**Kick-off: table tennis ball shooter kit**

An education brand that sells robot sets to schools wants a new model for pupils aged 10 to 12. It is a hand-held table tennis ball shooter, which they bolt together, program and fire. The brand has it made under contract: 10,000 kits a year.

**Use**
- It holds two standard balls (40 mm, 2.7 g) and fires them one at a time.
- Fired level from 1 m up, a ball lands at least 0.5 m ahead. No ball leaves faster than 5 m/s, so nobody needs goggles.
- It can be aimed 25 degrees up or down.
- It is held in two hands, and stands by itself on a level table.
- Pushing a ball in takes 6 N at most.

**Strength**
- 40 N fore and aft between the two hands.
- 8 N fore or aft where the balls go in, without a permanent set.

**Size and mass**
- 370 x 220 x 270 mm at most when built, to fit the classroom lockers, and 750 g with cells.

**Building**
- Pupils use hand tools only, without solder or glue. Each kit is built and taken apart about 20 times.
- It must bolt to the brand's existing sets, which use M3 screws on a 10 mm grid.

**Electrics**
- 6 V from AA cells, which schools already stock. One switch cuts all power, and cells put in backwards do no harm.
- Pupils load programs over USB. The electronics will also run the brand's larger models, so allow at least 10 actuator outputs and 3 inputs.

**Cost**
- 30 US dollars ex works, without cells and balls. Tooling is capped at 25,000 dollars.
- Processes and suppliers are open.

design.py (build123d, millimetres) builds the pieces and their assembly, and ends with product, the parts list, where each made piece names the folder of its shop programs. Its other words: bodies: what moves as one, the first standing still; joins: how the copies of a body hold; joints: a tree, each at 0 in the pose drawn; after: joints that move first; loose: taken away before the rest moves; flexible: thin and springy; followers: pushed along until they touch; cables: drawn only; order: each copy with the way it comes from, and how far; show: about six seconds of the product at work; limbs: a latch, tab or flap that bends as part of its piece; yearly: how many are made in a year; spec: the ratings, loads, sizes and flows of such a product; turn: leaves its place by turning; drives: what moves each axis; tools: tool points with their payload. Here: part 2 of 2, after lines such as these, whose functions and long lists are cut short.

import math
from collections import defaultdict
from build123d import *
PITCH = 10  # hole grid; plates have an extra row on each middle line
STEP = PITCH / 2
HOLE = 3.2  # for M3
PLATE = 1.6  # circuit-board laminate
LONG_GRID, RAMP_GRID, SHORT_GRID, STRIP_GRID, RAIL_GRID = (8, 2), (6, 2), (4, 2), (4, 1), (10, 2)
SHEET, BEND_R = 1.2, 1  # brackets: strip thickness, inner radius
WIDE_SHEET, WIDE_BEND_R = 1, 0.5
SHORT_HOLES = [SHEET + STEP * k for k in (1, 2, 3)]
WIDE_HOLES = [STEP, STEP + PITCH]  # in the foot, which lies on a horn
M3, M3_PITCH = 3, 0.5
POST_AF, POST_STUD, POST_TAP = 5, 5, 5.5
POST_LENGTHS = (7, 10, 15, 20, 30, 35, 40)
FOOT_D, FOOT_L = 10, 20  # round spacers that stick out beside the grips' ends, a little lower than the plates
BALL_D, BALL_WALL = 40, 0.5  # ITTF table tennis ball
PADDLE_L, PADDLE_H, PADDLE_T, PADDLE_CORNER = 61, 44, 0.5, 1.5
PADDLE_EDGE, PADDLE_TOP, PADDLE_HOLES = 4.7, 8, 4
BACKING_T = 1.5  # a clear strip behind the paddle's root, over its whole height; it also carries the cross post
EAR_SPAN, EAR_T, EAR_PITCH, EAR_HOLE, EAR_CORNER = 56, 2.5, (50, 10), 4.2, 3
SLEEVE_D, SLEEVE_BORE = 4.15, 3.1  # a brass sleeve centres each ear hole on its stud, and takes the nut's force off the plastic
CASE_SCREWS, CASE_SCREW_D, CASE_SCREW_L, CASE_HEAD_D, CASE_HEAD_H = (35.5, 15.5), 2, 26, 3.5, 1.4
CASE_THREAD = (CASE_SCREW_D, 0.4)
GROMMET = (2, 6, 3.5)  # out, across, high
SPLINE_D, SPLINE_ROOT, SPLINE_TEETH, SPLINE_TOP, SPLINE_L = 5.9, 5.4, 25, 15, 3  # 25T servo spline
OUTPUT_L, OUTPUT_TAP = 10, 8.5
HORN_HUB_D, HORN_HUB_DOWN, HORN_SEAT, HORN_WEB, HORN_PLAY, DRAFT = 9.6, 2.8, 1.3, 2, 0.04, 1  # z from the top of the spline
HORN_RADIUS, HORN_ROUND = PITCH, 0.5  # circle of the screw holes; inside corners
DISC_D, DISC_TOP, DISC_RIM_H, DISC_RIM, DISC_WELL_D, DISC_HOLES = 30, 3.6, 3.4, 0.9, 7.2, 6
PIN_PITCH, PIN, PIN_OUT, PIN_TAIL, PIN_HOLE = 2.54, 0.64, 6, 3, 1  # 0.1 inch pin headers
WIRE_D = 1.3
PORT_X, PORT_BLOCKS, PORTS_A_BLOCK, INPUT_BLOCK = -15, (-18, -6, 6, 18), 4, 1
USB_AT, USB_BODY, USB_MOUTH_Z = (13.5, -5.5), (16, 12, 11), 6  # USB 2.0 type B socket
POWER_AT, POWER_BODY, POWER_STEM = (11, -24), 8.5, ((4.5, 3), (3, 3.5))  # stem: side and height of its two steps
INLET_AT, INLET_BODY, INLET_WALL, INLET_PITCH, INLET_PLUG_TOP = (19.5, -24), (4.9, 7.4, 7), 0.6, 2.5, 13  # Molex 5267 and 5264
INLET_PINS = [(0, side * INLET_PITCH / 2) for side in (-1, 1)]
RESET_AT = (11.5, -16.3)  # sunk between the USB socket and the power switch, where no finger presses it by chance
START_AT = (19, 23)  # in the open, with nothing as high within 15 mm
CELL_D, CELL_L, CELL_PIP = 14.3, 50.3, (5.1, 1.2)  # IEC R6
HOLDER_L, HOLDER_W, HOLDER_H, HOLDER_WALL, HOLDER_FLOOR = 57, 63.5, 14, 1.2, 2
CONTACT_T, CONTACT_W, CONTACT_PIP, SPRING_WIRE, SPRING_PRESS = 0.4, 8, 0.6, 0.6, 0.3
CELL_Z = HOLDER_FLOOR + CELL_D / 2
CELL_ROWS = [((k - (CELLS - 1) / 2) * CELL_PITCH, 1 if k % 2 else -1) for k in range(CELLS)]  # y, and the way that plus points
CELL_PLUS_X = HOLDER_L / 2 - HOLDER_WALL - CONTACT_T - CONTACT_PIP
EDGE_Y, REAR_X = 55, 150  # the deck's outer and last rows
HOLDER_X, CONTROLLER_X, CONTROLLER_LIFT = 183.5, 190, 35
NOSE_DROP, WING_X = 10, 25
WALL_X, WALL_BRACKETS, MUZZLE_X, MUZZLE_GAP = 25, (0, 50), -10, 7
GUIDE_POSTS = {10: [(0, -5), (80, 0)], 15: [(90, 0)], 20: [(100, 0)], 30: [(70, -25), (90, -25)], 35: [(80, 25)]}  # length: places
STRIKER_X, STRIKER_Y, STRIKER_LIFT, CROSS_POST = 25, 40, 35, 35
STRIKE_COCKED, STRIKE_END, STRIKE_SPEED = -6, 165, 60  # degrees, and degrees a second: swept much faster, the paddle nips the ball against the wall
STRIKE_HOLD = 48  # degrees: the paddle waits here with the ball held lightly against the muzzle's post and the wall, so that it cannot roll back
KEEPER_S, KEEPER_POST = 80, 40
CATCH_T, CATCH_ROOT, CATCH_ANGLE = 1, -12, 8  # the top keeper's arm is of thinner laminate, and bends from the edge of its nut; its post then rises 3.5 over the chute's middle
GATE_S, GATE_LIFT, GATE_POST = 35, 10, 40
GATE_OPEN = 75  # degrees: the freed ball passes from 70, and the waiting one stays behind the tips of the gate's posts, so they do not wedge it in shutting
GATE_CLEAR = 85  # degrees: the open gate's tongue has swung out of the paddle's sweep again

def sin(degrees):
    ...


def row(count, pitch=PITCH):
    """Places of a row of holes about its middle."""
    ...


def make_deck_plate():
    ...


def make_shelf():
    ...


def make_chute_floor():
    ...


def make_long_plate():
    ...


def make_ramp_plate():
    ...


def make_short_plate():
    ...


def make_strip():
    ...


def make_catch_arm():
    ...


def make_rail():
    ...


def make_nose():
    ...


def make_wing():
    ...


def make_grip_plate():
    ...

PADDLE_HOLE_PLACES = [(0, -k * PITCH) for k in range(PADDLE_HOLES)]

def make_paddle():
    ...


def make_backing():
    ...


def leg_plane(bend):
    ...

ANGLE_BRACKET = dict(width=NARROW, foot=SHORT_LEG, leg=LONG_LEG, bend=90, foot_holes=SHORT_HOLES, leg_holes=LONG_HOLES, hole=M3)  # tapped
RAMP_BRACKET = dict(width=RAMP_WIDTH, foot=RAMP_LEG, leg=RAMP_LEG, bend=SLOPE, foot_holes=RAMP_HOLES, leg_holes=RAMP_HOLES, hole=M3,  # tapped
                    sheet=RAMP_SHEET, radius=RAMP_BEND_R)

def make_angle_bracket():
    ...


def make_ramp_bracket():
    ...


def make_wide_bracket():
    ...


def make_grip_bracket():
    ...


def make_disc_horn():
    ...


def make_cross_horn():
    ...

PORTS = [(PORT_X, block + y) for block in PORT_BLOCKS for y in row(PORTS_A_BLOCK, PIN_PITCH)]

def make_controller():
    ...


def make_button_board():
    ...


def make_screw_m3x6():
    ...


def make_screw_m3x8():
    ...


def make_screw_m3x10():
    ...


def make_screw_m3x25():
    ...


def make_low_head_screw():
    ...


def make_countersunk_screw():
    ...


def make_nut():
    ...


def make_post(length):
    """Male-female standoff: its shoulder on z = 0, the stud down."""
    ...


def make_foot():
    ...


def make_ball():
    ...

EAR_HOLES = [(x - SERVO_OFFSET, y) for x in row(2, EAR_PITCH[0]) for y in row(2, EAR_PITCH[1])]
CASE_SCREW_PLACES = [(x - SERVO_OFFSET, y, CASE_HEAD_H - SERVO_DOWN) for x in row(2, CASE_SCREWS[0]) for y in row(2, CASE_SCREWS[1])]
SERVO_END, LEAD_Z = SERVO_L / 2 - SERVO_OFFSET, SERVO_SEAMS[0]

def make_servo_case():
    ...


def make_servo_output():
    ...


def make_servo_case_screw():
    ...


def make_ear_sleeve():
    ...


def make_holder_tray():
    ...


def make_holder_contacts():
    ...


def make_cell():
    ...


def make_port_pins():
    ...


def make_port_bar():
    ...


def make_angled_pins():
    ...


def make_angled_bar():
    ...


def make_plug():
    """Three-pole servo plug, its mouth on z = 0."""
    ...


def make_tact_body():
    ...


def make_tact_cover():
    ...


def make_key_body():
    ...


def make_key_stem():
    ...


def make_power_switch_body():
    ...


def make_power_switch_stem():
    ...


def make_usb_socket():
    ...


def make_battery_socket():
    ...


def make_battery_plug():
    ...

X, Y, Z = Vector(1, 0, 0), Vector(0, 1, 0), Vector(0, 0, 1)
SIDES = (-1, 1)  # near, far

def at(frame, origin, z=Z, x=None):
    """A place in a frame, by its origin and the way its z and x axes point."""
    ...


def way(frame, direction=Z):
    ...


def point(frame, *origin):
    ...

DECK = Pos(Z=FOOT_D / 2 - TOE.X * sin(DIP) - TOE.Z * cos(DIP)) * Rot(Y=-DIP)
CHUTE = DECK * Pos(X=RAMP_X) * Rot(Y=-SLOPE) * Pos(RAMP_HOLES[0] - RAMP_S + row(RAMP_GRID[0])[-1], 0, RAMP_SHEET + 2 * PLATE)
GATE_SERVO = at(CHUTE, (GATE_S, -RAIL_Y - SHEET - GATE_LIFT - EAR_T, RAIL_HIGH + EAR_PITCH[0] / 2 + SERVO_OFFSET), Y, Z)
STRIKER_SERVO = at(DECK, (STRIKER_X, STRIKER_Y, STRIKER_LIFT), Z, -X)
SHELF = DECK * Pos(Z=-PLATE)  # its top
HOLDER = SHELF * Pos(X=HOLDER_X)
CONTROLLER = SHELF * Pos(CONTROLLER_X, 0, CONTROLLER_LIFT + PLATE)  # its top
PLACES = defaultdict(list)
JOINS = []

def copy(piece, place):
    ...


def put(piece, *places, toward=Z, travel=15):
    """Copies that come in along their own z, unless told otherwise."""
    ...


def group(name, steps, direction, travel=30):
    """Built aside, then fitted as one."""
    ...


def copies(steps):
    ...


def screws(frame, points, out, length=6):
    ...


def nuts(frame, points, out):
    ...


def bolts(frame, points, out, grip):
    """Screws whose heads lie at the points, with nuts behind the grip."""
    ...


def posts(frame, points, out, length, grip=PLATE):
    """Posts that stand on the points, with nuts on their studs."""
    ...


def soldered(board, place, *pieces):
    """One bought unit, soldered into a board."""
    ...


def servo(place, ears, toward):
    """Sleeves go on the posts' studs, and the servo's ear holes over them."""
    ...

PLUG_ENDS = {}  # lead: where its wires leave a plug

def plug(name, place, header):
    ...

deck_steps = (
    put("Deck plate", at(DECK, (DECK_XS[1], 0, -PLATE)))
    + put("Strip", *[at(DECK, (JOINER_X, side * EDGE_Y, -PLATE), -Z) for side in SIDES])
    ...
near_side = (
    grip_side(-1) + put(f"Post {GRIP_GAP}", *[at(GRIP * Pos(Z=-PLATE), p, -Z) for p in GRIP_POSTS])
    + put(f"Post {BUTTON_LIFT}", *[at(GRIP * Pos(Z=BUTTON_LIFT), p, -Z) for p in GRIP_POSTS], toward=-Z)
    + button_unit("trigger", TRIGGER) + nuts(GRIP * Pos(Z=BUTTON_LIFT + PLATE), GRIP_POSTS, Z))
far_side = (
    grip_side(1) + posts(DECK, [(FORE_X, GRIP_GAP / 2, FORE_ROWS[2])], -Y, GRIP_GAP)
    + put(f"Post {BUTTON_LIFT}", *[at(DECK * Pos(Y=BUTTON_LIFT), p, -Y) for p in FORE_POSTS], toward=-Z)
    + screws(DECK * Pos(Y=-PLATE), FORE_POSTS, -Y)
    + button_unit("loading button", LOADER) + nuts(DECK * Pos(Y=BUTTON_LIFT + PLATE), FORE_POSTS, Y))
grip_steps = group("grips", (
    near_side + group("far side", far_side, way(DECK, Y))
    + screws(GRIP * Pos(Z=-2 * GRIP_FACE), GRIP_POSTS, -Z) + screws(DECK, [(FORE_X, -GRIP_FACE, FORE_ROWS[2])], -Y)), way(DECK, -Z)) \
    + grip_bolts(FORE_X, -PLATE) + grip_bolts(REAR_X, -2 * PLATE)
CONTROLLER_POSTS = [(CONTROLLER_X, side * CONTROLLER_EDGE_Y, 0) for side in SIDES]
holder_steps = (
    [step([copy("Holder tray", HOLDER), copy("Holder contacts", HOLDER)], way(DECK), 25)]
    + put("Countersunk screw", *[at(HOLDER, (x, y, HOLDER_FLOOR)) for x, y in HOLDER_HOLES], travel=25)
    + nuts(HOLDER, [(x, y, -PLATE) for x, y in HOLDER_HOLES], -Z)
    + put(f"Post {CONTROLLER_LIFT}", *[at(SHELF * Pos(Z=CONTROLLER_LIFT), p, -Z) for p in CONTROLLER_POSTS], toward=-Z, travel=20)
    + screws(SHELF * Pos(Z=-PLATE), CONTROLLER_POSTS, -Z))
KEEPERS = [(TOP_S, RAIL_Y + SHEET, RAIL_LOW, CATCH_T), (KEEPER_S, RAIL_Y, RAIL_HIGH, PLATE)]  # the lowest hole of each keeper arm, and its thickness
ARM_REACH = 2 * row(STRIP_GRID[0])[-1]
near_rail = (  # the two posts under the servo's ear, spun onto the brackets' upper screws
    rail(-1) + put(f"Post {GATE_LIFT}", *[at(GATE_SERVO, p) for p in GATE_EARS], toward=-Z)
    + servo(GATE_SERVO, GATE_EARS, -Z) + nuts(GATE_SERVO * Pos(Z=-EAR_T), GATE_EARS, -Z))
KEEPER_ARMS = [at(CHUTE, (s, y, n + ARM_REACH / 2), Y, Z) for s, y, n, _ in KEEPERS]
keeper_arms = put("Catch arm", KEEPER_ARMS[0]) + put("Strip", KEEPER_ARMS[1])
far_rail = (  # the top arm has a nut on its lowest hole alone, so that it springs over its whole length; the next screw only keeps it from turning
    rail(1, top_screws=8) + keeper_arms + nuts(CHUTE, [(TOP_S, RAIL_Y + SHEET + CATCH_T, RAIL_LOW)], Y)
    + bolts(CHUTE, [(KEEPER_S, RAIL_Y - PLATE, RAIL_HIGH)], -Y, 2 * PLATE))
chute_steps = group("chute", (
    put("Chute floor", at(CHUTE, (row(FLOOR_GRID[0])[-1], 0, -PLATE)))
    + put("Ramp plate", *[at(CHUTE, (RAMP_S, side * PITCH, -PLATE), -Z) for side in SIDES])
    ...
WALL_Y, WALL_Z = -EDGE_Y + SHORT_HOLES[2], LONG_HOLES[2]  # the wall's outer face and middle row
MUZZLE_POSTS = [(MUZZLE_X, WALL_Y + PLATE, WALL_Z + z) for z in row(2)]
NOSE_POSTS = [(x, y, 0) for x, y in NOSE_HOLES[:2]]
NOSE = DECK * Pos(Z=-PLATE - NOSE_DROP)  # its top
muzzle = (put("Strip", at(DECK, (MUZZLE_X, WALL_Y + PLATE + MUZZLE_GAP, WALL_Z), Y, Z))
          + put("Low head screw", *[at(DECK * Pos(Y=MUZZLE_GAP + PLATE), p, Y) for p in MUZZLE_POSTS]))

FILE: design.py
fitting_steps = (
    [s for length, places in GUIDE_POSTS.items() for s in posts(DECK, [(x, y, 0) for x, y in places], Z, length)]
    + group("wall", (
        put("Long plate", at(DECK, (WALL_X, WALL_Y, WALL_Z), Y))
        + put("Angle bracket", *[at(DECK, (x, WALL_Y, 0), Z, -Y) for x in WALL_BRACKETS], toward=X)
        + screws(DECK, [(x, WALL_Y + PLATE, WALL_Z) for x in WALL_BRACKETS], Y)
        + posts(DECK, MUZZLE_POSTS, Y, MUZZLE_GAP) + muzzle), way(DECK), 40)
    + screws(DECK, [(x, WALL_Y - hole, -PLATE) for x in WALL_BRACKETS for hole in SHORT_HOLES[::2]], -Z)
    + group("nose", put("Nose", NOSE * Pos(Z=-PLATE)) + posts(NOSE, NOSE_POSTS, Z, NOSE_DROP), way(DECK, -Z)) + screws(DECK, NOSE_POSTS, Z)
    + put("Wing", at(DECK, (WING_X, -EDGE_Y, 0)), at(DECK, (WING_X, EDGE_Y, PLATE), -Z))
    + bolts(DECK, [(WING_X + x, side * EDGE_Y, PLATE) for x in row(2) for side in SIDES], Z, 2 * PLATE))

# 6. The striker's servo, then the striker
STRIKER_EARS = [(x, y, 0) for x, y in EAR_HOLES]
striker_servo_steps = (
    put(f"Post {STRIKER_LIFT}", *[at(STRIKER_SERVO, p, -Z) for p in STRIKER_EARS], toward=-Z)
    + screws(STRIKER_SERVO * Pos(Z=-STRIKER_LIFT - PLATE), STRIKER_EARS, -Z)
    + servo(STRIKER_SERVO, STRIKER_EARS, Z) + nuts(STRIKER_SERVO * Pos(Z=EAR_T), STRIKER_EARS, Z))

DISC = STRIKER_SERVO * Pos(Z=SPLINE_TOP)
HANGER = at(DISC, (0, HORN_RADIUS * sin(360 / DISC_HOLES) + WIDE_HOLES[1], DISC_TOP + WIDE_SHEET), -Z, -Y)  # the wide bracket: x toward the horn, z down
BACKING = at(HANGER, (0, STEP, SHORT_HOLES[0]), -X, Y)
PADDLE = BACKING * Pos(Z=BACKING_T)
PADDLE_BOLTS, ROOT_T = [(*place, 0) for place in PADDLE_HOLE_PLACES[:2]], BACKING_T + PADDLE_T
cross_post = posts(BACKING, [(*PADDLE_HOLE_PLACES[2], ROOT_T)], Z, CROSS_POST, ROOT_T)  # the ball waits against it
striker_steps = group("striker", (
    put("Wide bracket", HANGER) + put("Backing", BACKING) + put("Paddle", PADDLE)
    + screws(BACKING * Pos(Z=-WIDE_SHEET), PADDLE_BOLTS, -Z, 8) + nuts(BACKING * Pos(Z=ROOT_T), PADDLE_BOLTS, Z) + cross_post
    + put("Disc horn", DISC, toward=-Y)
    + bolts(HANGER, [(WIDE_HOLES[1], y, 0) for y in row(2)], -Z, WIDE_SHEET + HORN_WEB)), way(DECK), 50) + screws(DISC, [(0, 0, HORN_SEAT)], Z, 8)

# 7. Gate: a tongue under the lowest ball, and two posts that dip in front of the next
CROSS = GATE_SERVO * Pos(Z=SPLINE_TOP)
GATE_CORNER = (-STEP, -WIDE_HOLES[1], HORN_SEAT)  # of its wide bracket
GATE_PLATE = at(CROSS, GATE_CORNER, Y, Z) * Pos(X=SHORT_HOLES[2] + STEP)  # the cross plate's upper face: x across the chute, y up from its floor, z up its slope
GATE_XS, TONGUE_Y = row(SHORT_GRID[0]), -STEP - row(SHORT_GRID[0])[-1]
gate_plates = (put("Cross horn", CROSS) + put("Wide bracket", at(CROSS, GATE_CORNER, Z, Y))
               + bolts(CROSS, [(0, -HORN_RADIUS, HORN_SEAT + WIDE_SHEET)], Z, WIDE_SHEET + HORN_WEB) + put("Short plate", at(GATE_PLATE, (0, 0, 0), -Z)))
tongue = put("Short plate", at(GATE_PLATE, (0, TONGUE_Y, -PLATE), -Z, Y))
gate_posts = posts(GATE_PLATE, [(GATE_XS[0], -STEP, WIDE_SHEET)], Z, GATE_POST, WIDE_SHEET + PLATE) + posts(GATE_PLATE, [(GATE_XS[3], -STEP, 0)], Z, GATE_POST)
gate_steps = group("gate", (
    gate_plates + bolts(GATE_PLATE, [(x, STEP, WIDE_SHEET) for x in GATE_XS[:2]], Z, WIDE_SHEET + PLATE) + tongue
    + bolts(GATE_PLATE, [(GATE_XS[1], -STEP, WIDE_SHEET)], Z, WIDE_SHEET + 2 * PLATE) + bolts(GATE_PLATE, [(GATE_XS[2], -STEP, 0)], Z, 2 * PLATE)
    + gate_posts), way(CROSS)) + screws(CROSS, [(0, 0, HORN_SEAT + WIDE_SHEET)], Z, 10)
gate_steps[1]["path"] = [list(way(CROSS) * (SPLINE_L + 1)), list(way(CHUTE) * 60)]  # down between the rails, then onto the spline

# 8. Controller and plugs, then the cells: they pass in from behind, under the controller
cell_steps = [{"put": [copy("Cell", at(HOLDER, (plus * (CELL_PLUS_X - CELL_L), y, CELL_Z), plus * X, Z))], "path": [list(way(DECK) * HOLDER_H), list(way(DECK, X) * HOLDER_L)]}
              for y, plus in CELL_ROWS]
JOINS += [[cell, "Holder tray-1", "snap"] for cell in copies(cell_steps)]
board = put("Controller", CONTROLLER * Pos(Z=-PLATE))
port_blocks = [s for y in PORT_BLOCKS for s in soldered("Controller-1", CONTROLLER * Pos(PORT_X, y), "Port pins", "Port bar")]
JOINS += [[*s["put"], "press"] for s in port_blocks]
LEAD_PORTS = {"gate servo": 3, "loading button port": 4, "trigger port": 5, "striker servo": 15}  # counted from the near edge
controller_steps = (
    group("controller", (
        board + port_blocks + soldered("Controller-1", CONTROLLER * Pos(*USB_AT), "USB socket")
        + soldered("Controller-1", CONTROLLER * Pos(*POWER_AT), "Power switch body", "Power switch stem")
        + [s for place in (RESET_AT, START_AT) for s in soldered("Controller-1", CONTROLLER * Pos(*place), "Key body", "Key stem")]
        + soldered("Controller-1", CONTROLLER * Pos(*INLET_AT), "Battery socket")), way(DECK), 12)
    + nuts(SHELF * Pos(Z=CONTROLLER_LIFT + PLATE), CONTROLLER_POSTS, Z)
    + [s for name, k in LEAD_PORTS.items() for s in plug(name, CONTROLLER * Pos(*PORTS[k], PIN_PITCH), f"Port pins-{k // PORTS_A_BLOCK + 1}")]
    + put("Battery plug", CONTROLLER * Pos(*INLET_AT)))
JOINS.append(["Battery plug-1", "Battery socket-1", "press"])  # held by its contacts and friction latch

# 9. Keeper posts, then the balls. The top post is the magazine's catch, which keeps the balls in when the gun is tipped. With the gate shut and the power on or off,
# each ball is pushed in under it from the top with 1 to 2.4 N: the post lifts 3.1 on its springy arm, at 50 MPa, and drops back behind the ball.
BALL_S = GATE_S - WIDE_HOLES[1] - PLATE + BALL_D / 2
BALLS = [CHUTE * Pos(BALL_S + k * BALL_D, 0, BALL_D / 2) for k in range(2)]
RUN_RADIUS, RUN_ANGLE = 103, 112  # a freed ball's way: down the chute, over the stepped posts, the deck and the muzzle's post
catch, keeper = (posts(CHUTE, [(s, y, n + ARM_REACH)], -Y, KEEPER_POST, thickness) for s, y, n, thickness in KEEPERS)
ball_steps = catch + keeper + [s for place in BALLS for s in put("Ball", place, toward=X, travel=110)]

ORDER = (deck_steps + grip_steps + holder_steps + chute_steps + fitting_steps
         + striker_servo_steps + striker_steps + gate_steps + controller_steps + cell_steps + ball_steps)


# ================================================================ leads, by points in the deck's frame
def course(start, points, end):
    """Points and headings of a lead that leaves the place start along its z, and enters the place end against its z."""
    spots = [start.position, *[Vector(point(DECK, *p)) for p in points], end.position]
    headings = [((c - b).normalized() + (b - a).normalized()).normalized() for a, b, c in zip(spots, spots[1:], spots[2:])]
    return spots, [way(start), *headings, -way(end)]


def cable(finish, spots, headings):
    return {"d": WIRE_D, "finish": finish, "through": [["frame", list(p), list(h)] for p, h in zip(spots, headings)]}


def flat_lead(start, points, end, start_pitch=PIN_PITCH):
    """Ground, supply and signal side by side along x of both ends; the twist between them is spread evenly."""
    spots, headings = course(start, points, end)
    sides = [way(start, X)]
    for heading in headings[1:]:
        sides.append((sides[-1] - heading * sides[-1].dot(heading)).normalized())
    twist = sides[-1].get_signed_angle(way(end, X), headings[-1])
    sides = [side.rotate(Axis((0, 0, 0), heading), twist * k / (len(spots) - 1)) for k, (side, heading) in enumerate(zip(sides, headings))]
    pitches = [start_pitch, *[WIRE_D] * len(points), PIN_PITCH]
    return [cable(colour + " plastic", [p + side * pitch * k for p, side, pitch in zip(spots, sides, pitches)], headings)
            for k, colour in ((-1, "black"), (0, "red"), (1, "yellow"))]


def servo_lead(place, points, end):
    return flat_lead(at(place, (SERVO_END + GROMMET[0], 0, LEAD_Z), X, -Y), points, end, WIRE_D)


def battery_lead(colour, pin, cell, points):
    start = CONTROLLER * Pos(*INLET_AT) * Pos(*INLET_PINS[pin], INLET_PLUG_TOP)
    return cable(colour + " plastic", *course(start, points, at(HOLDER, (HOLDER_L / 2 + CONTACT_T / 2, CELL_ROWS[cell][0], CELL_Z), X)))


# The striker's lead drops from its grommet to the far wing, well under the paddle, and rises only beyond the end of its sweep
STRIKER_WAY = [(7.5, 40.5, 11), (3.5, 46, 6), (3, 56, 4.5), (6.5, 66, 4.5), (13, 74, 6), (23, 78, 9.5), (42, 74, 20), (69, 64, 38), (108, 58, 55), (138, 46, 69), (162, 31, 73), (174, 23, 63)]
GATE_WAY = [(74, -66, 103), (80, -75, 98), (96, -73, 82), (114, -66, 65), (127, -60, 46), (140, -55, 29), (156, -52, 19), (169, -47, 20), (167, -43, 33), (163, -34, 46), (165, -25, 60), (172, -17, 63)]
TRIGGER_WAY = [(203, -22, -32), (219, -23, -27), (236, -24, -20), (248, -24, -5), (252, -22, 16), (242, -20, 39), (228, -16, 54), (210, -12, 66), (193, -8, 73), (178, -7, 66)]
# The loading button's lead is threaded between the keels and the deck, out of the fingers' way
LOADER_WAY = [(97, 21, -39), (105, 20, -22), (111, 16, -9), (117, 4, -5.5), (124, -13, -5.5), (136, -33, -7), (149, -42, -8), (157, -44, -1), (155, -46, 11), (151, -45, 25), (153, -39, 43),
              (158, -28, 59), (166, -17, 69), (174, -11, 63)]
# The battery's wires are threaded through a hole in the controller's edge before their contacts go into the plug, which relieves it of any pull
RED_WAY = [(209, -27, 52), (207.5, -33, 49), (205.7, -35, 41), (205.7, -35, 34), (203, -38, 24), (200, -42, 15), (191, -42, 9), (173, -42, 7), (153, -42, 10), (140, -34, 15), (139, -20, 20),
           (147, -8, 25), (166, 4, 26), (190, 14, 24), (213, 20, 22), (222, 22, 16)]
BLACK_WAY = [(208.3, -29, 51), (205.8, -33.5, 47.5), (204.3, -35, 41), (204.3, -35, 34), (201, -38, 24), (196, -40, 15), (185, -39, 7), (166, -40, 4), (151, -38, 7), (146, -28, 12), (151, -16, 20),
             (162, -4, 23), (182, 4, 22), (202, -6, 21), (214, -14, 20), (221, -20, 15)]

if __name__ == "__main__":
    deck_plate, shelf, chute_floor, long_plate = make_deck_plate(), make_shelf(), make_chute_floor(), make_long_plate()
    ramp_plate, short_plate, strip, side_rail = make_ramp_plate(), make_short_plate(), make_strip(), make_rail()
    grip_plate, wing, button_board = make_grip_plate(), make_wing(), make_button_board()
    angle_bracket, ramp_bracket, wide_bracket, grip_bracket = make_angle_bracket(), make_ramp_bracket(), make_wide_bracket(), make_grip_bracket()
    short_screw, long_screw, countersunk_screw, nut = make_screw_m3x6(), make_screw_m3x8(), make_countersunk_screw(), make_nut()
    low_head_screw, ear_sleeve, key_body, key_stem = make_low_head_screw(), make_ear_sleeve(), make_key_body(), make_key_stem()
    post = {length: make_post(length) for length in POST_LENGTHS}
    foot, foot_screw = make_foot(), make_screw_m3x25()
    servo_case, servo_output, servo_case_screw = make_servo_case(), make_servo_output(), make_servo_case_screw()
    port_pins, port_bar, angled_pins, angled_bar, lead_plug = make_port_pins(), make_port_bar(), make_angled_pins(), make_angled_bar(), make_plug()
    tact_body, tact_cover, cell, ball = make_tact_body(), make_tact_cover(), make_cell(), make_ball()
    assembly = Compound(children=[
        *[place * deck_plate for place in PLACES["Deck plate"]],  # Deck plate
        PLACES["Shelf"][0] * shelf,  # Shelf-1
        PLACES["Chute floor"][0] * chute_floor,  # Chute floor-1
        *[place * long_plate for place in PLACES["Long plate"]],  # Long plate
        *[place * ramp_plate for place in PLACES["Ramp plate"]],  # Ramp plate
        *[place * short_plate for place in PLACES["Short plate"]],  # Short plate
        *[place * strip for place in PLACES["Strip"]],  # Strip
        PLACES["Catch arm"][0] * make_catch_arm(),  # Catch arm-1
        *[place * side_rail for place in PLACES["Rail"]],  # Rail
        *[place * grip_plate for place in PLACES["Grip plate"]],  # Grip plate
        *[place * wing for place in PLACES["Wing"]],  # Wing
        PLACES["Nose"][0] * make_nose(),  # Nose-1
        PADDLE * make_paddle(),  # Paddle-1
        BACKING * make_backing(),  # Backing-1
        *[place * angle_bracket for place in PLACES["Angle bracket"]],  # Angle bracket
        *[place * ramp_bracket for place in PLACES["Ramp bracket"]],  # Ramp bracket
        *[place * wide_bracket for place in PLACES["Wide bracket"]],  # Wide bracket
        *[place * grip_bracket for place in PLACES["Grip bracket"]],  # Grip bracket
        DISC * make_disc_horn(),  # Disc horn-1
        CROSS * make_cross_horn(),  # Cross horn-1
        PLACES["Controller"][0] * make_controller(),  # Controller-1
        *[place * button_board for place in PLACES["Button board"]],  # Button board
        *[place * servo_case for place in PLACES["Servo case"]],  # Servo case
        *[place * servo_output for place in PLACES["Servo output"]],  # Servo output
        *[place * servo_case_screw for place in PLACES["Servo case screw"]],  # Servo case screw
        *[place * ear_sleeve for place in PLACES["Ear sleeve"]],  # Ear sleeve
        HOLDER * make_holder_tray(),  # Holder tray-1
        HOLDER * make_holder_contacts(),  # Holder contacts-1
        *[place * cell for place in PLACES["Cell"]],  # Cell
        *[place * port_pins for place in PLACES["Port pins"]],  # Port pins
        *[place * port_bar for place in PLACES["Port bar"]],  # Port bar
        *[place * angled_pins for place in PLACES["Angled pins"]],  # Angled pins
        *[place * angled_bar for place in PLACES["Angled bar"]],  # Angled bar
        *[place * lead_plug for place in PLACES["Plug"]],  # Plug
        *[place * tact_body for place in PLACES["Tact body"]],  # Tact body
        *[place * tact_cover for place in PLACES["Tact cover"]],  # Tact cover
        *[place * key_body for place in PLACES["Key body"]],  # Key body
        *[place * key_stem for place in PLACES["Key stem"]],  # Key stem
        PLACES["Power switch body"][0] * make_power_switch_body(),  # Power switch body-1
        PLACES["Power switch stem"][0] * make_power_switch_stem(),  # Power switch stem-1
        PLACES["USB socket"][0] * make_usb_socket(),  # USB socket-1
        PLACES["Battery socket"][0] * make_battery_socket(),  # Battery socket-1
        PLACES["Battery plug"][0] * make_battery_plug(),  # Battery plug-1
        *[place * post[7] for place in PLACES["Post 7"]],  # Post 7
        *[place * post[10] for place in PLACES["Post 10"]],  # Post 10
        *[place * post[15] for place in PLACES["Post 15"]],  # Post 15
        *[place * post[20] for place in PLACES["Post 20"]],  # Post 20
        *[place * post[30] for place in PLACES["Post 30"]],  # Post 30
        *[place * post[35] for place in PLACES["Post 35"]],  # Post 35
        *[place * post[40] for place in PLACES["Post 40"]],  # Post 40
        *[place * foot for place in PLACES["Foot"]],  # Foot
        *[place * short_screw for place in PLACES["Screw M3x6"]],  # Screw M3x6
        *[place * long_screw for place in PLACES["Screw M3x8"]],  # Screw M3x8
        PLACES["Screw M3x10"][0] * make_screw_m3x10(),  # Screw M3x10-1
        *[place * foot_screw for place in PLACES["Screw M3x25"]],  # Screw M3x25
        *[place * low_head_screw for place in PLACES["Low head screw"]],  # Low head screw
        *[place * countersunk_screw for place in PLACES["Countersunk screw"]],  # Countersunk screw
        *[place * nut for place in PLACES["Nut"]],  # Nut
        *[place * ball for place in BALLS],  # Ball
    ])


def thread(male, start, end, place=(0, 0), d=M3, pitch=M3_PITCH):
    return {"male": male, "d": d, "pitch": pitch, "from": [*place, start], "to": [*place, end]}


def made(name, material, finish, **more):
    return {name: {"folder": name.lower().replace(" ", "_"), "material": material, "finish": finish, **more}}


def tapped(bend, foot_holes, leg_holes, sheet=SHEET, **_):
    """The threads of a narrow bracket."""
    holes = [plane.location * Pos(x) for plane, xs in ((Plane.XY, foot_holes), (leg_plane(bend), leg_holes)) for x in xs]
    return [{"male": False, "d": M3, "pitch": M3_PITCH, "from": point(hole), "to": point(hole, 0, 0, sheet)} for hole in holes]


def unit(bought, parts):
    return {name: {"bought": bought, "material": material, "finish": finish, "grams": grams, **(more[0] if more else {})} for name, (material, finish, grams, *more) in parts.items()}


def steady_sweep(start, poses):
    return [{"move": {"strike": strike, "leaf": leaf, "shot.slide": slide}, "seconds": round((strike - before) / STRIKE_SPEED, 2), "steady": True}
            for before, (strike, leaf, slide) in zip([start] + [pose[0] for pose in poses], poses)]


BLACK_PLATES = ("Deck plate", "Shelf", "Chute floor", "Long plate", "Ramp plate", "Short plate", "Strip", "Catch arm", "Controller", "Button board")
WHITE_PLATES = ("Rail", "Grip plate", "Wing", "Nose")
SEATING = [(14, 0, 15), (42, 0, 17), (STRIKE_HOLD, 5, 17)]  # strike, leaf, and the ball's side step
STROKE = [(70, 22, 16), (100, 46, 13), (126, 62, 9), (129, 62, 6), (135, 0, 6), (STRIKE_END, 0, 6)]

product = {
    "name": "Table tennis ball shooter from a school robot kit",
    "yearly": 10000,
    "pieces": {
        **{k: v for name in BLACK_PLATES for k, v in made(name, "FR4", "black plastic").items()},
        **{k: v for name in WHITE_PLATES for k, v in made(name, "FR4", "white plastic").items()},
        **made("Angle bracket", "steel DC01", "nickel", threads=tapped(**ANGLE_BRACKET)),
        **made("Ramp bracket", "structural steel S355", "nickel", threads=tapped(**RAMP_BRACKET)),
        **made("Wide bracket", "steel DC01", "nickel"), **made("Grip bracket", "steel DC01", "nickel"),
        **made("Paddle", "PC", "clear", flexible=True), **made("Backing", "PC", "clear"),
        **unit("servo horn, disc 30 mm, 25T spline, supplied with the servo", {"Disc horn": ("acetal (POM)", "white plastic", 2.2)}),
        **unit("servo horn, cross 29 mm, 25T spline, supplied with the servo", {"Cross horn": ("acetal (POM)", "black plastic", 1.1)}),
        **unit(f"brass sleeve {SLEEVE_BORE} x {SLEEVE_D} x {EAR_T} for a servo's ear hole", {"Ear sleeve": ("brass", "brass", 0.13)}),
        **unit(f"round nylon spacer {FOOT_D} x {FOOT_L}, bore {HOLE}", {"Foot": ("PA6", "black plastic", 1.6)}),
        **unit("hobby servo standard 40 g, plastic gears, 4.8 to 6 V, 0.54 N m, with its three-wire lead", {
            "Servo case": ("PA6-GF30", "black plastic", 36.4, {"threads": [thread(False, z, z + CASE_SCREW_L, (x, y), *CASE_THREAD) for x, y, z in CASE_SCREW_PLACES]}),
            "Servo output": ("acetal (POM)", "white plastic", 1.2, {"threads": [thread(False, 0, -OUTPUT_TAP)]}),
            "Servo case screw": ("steel", "nickel", 0.6, {"threads": [thread(True, 0, -CASE_SCREW_L, (0, 0), *CASE_THREAD)]})}),
        **unit("battery holder 4 x AA, 57 x 63.5, ribbed against reversed cells, with leads, 6 V", {
            "Holder tray": ("PP", "black plastic", 12), "Holder contacts": ("spring steel", "nickel", 2.5, {"flexible": True})}),
        "Cell": {"bought": "CELL AA", "finish": "#2c3440 paint", "grams": 18},
        **unit("pin header 3x4, 2.54 mm pitch, straight, 3 A", {"Port pins": ("brass", "gold", 0.5), "Port bar": ("PBT-GF30", "black plastic", 0.25)}),
        **unit("right-angle servo lead header, 3 pins at 2.54 mm, 3 A", {"Angled pins": ("brass", "gold", 0.14), "Angled bar": ("PBT-GF30", "black plastic", 0.06)}),
        **unit("servo plug, 3 poles, 2.54 mm pitch, 3 A, crimped on its lead", {"Plug": ("PA6", "black plastic", 0.5)}),
        **unit("tactile switch 12 x 12 x 7.5, through-hole, 2.6 N, 12 V 50 mA", {"Tact body": ("PA6", "black plastic", 0.9), "Tact cover": ("steel", "nickel", 0.3)}),
        **unit("tactile switch 6 x 6 x 7, surface mount, 1.6 N, 12 V 50 mA", {"Key body": ("PA6", "black plastic", 0.2), "Key stem": ("PA6", "#2a6fc0 plastic", 0.04)}),
        **unit("latching push switch 8.5 x 8.5, DPDT, through-hole, 30 V 0.1 A", {"Power switch body": ("PA6", "black plastic", 0.7), "Power switch stem": ("acetal (POM)", "white plastic", 0.2)}),
        **unit("USB type B socket, angled, through-hole", {"USB socket": ("brass", "nickel", 3.2)}),
        **unit("connector header Molex 5267, 2 poles, 2.5 mm pitch, 3 A", {"Battery socket": ("PA6", "white plastic", 0.25)}),
        **unit("connector plug Molex 5264, 2 poles, 2.5 mm pitch, 3 A, crimped on its lead", {"Battery plug": ("PA6", "white plastic", 0.35)}),
        **{f"Post {length}": {"bought": f"male-female hexagon standoff M3 x {length} + {POST_STUD}, 5 across flats, brass, nickel plated", "material": "brass", "finish": "nickel",
                              "threads": [thread(True, 0, -POST_STUD), thread(False, length, length - POST_TAP)]} for length in POST_LENGTHS},
        **{f"Screw M3x{length}": {"bought": f"binding head screw M3x{length}, cross recess, JIS B1111", "material": "steel", "finish": "nickel",
                                  "threads": [thread(True, 0, -length)]} for length in (6, 8, 10, 25)},
        "Low head screw": {"bought": "ultra-low head screw M3x6, head 6 x 0.8, cross recess", "material": "steel", "finish": "nickel", "threads": [thread(True, 0, -6)]},
        "Countersunk screw": {"bought": "ISO10642 M3x8", "finish": "nickel"},
        "Nut": {"bought": "ISO4032 M3", "finish": "nickel"},
        "Ball": {"bought": "table tennis ball 40 mm", "material": "ABS", "finish": "#ff9a1e plastic", "grams": 2.7},
    },
    "bodies": {"frame": [], "gate": ["Servo output-1", *copies(gate_steps)], "striker": ["Servo output-2", *copies(striker_steps)],
               "first ball": ["Ball-1"], "second ball": ["Ball-2"]},
    "joins": JOINS,
    "joints": [
        {"name": "gate", "type": "hinge", "on": "frame", "moves": "gate", "at": point(CROSS), "axis": list(way(CROSS)), "range": [0, 90]},
        {"name": "strike", "type": "hinge", "on": "frame", "moves": "striker", "at": point(DISC), "axis": list(way(DISC, -Z)), "range": [STRIKE_COCKED, STRIKE_END]},
        {"name": "shot", "type": "turn-slide", "on": "frame", "moves": "first ball", "at": point(BALLS[0], 0, 0, RUN_RADIUS), "about": list(Y), "axis": list(-Y),
         "range": {"turn": [0, RUN_ANGLE], "slide": [0, 17]}, "after": {"gate": GATE_OPEN, "strike": STRIKE_END}, "loose": True},
        {"name": "feed", "type": "slide", "on": "frame", "moves": "second ball", "at": point(BALLS[1]), "axis": list(way(CHUTE, -X)), "range": [0, BALL_D], "loose": True},
    ],
    "limbs": [{"name": "leaf", "of": "Paddle-1", "box": [[PADDLE_EDGE, -PADDLE_H, -1], [PADDLE_L, PADDLE_H, 1]], "at": point(PADDLE, PADDLE_EDGE, PADDLE_TOP - PADDLE_H / 2, 0),
               "axis": list(way(DECK)), "range": [0, 65], "after": {"strike": 120}},
              {"name": "catch", "of": copies(keeper_arms)[0], "box": [[CATCH_ROOT, -PITCH, -1], [ARM_REACH, PITCH, PLATE + 1]], "at": point(KEEPER_ARMS[0], CATCH_ROOT, 0, CATCH_T / 2),
               "axis": list(way(CHUTE, -X)), "range": [0, CATCH_ANGLE], "with": copies(catch)}],
    "followers": [{"joint": "shot.turn", "between": ["Ball-1", *copies(tongue), copies(cross_post)[0], *copies(muzzle)], "toward": 1},
                  {"joint": "feed", "between": ["Ball-2", "Ball-1", *copies(tongue), *copies(gate_posts)[::2]], "toward": 1}],
    "drives": [{"joint": joint, "by": [f"Servo case-{k}", f"Servo output-{k}"], "rated": 0.18, "peak": 0.54, "speed": 300, "brake": False}
               for k, joint in enumerate(("gate", "strike"), 1)],
    "tools": [{"on": copies(tongue)[0], "at": point(CHUTE, BALL_S - BALL_D / 2, 0, BALL_D / 2), "payload_kg": 0.0081},  # the magazine's two balls, and half as much again
              {"on": "Paddle-1", "at": point(PADDLE, PADDLE_L / 2, PADDLE_TOP - PADDLE_H / 2, PADDLE_T), "payload_kg": 0.0027}],
    # Rails: 6 V from four AA cells, 2 A at most, through the red and black pair to the battery socket, two transistors back to back that the power switch turns on (the only stop), and a resettable fuse.
    # The pair blocks both ways: reversed cells drive no current, whether the switch is on or off.
    # That rail feeds the twelve output ports: the gate's and the striker's servo, 1 A each at stall, each with its own driver and potentiometer inside, by its flat lead.
    # 5 V, 50 mA, from the controller's regulator feeds the processor, the USB bridge and the four input ports: the trigger and the loading button, each by its flat lead.
    "cables": [
        *servo_lead(STRIKER_SERVO, STRIKER_WAY, PLUG_ENDS["striker servo"]),
        *servo_lead(GATE_SERVO, GATE_WAY, PLUG_ENDS["gate servo"]),
        *flat_lead(PLUG_ENDS["trigger"], TRIGGER_WAY, PLUG_ENDS["trigger port"]),
        *flat_lead(PLUG_ENDS["loading button"], LOADER_WAY, PLUG_ENDS["loading button port"]),
        battery_lead("red", 1, -1, RED_WAY), battery_lead("black", 0, 0, BLACK_WAY)],
    "order": ORDER,
    # The program: the loading button cocks the paddle, opens the gate at full speed for a second and shuts it, then sweeps the paddle steadily to its hold, which seats the ball in the muzzle.
    # That button is then ignored until a shot has been fired. The gun is loaded on the table or tipped down; with the ball seated, it may be aimed upward too.
    # The trigger acts only at the hold, and sweeps the paddle steadily to its end. It stays there until the next loading, so that a ball which has not left can be lifted out first.
    # Only the show below differs: it leaves the gate open at GATE_CLEAR, out of the paddle's sweep, where the program shuts it.
    "show": [{"move": {"strike": STRIKE_COCKED}, "seconds": 0.4}, {"move": {"gate": 45, "shot.slide": 1}, "seconds": 1}, {"move": {"gate": GATE_OPEN, "shot.slide": 2.7}, "seconds": 1.2},
             {"move": {"gate": GATE_CLEAR}, "seconds": 0.4},
             *steady_sweep(STRIKE_COCKED, SEATING), {"move": {"strike": STRIKE_HOLD}, "seconds": 0.4}, *steady_sweep(STRIKE_HOLD, STROKE)],
    "spec": {"size": [300, 192, 245], "grams": 620, "volts": 6},
}
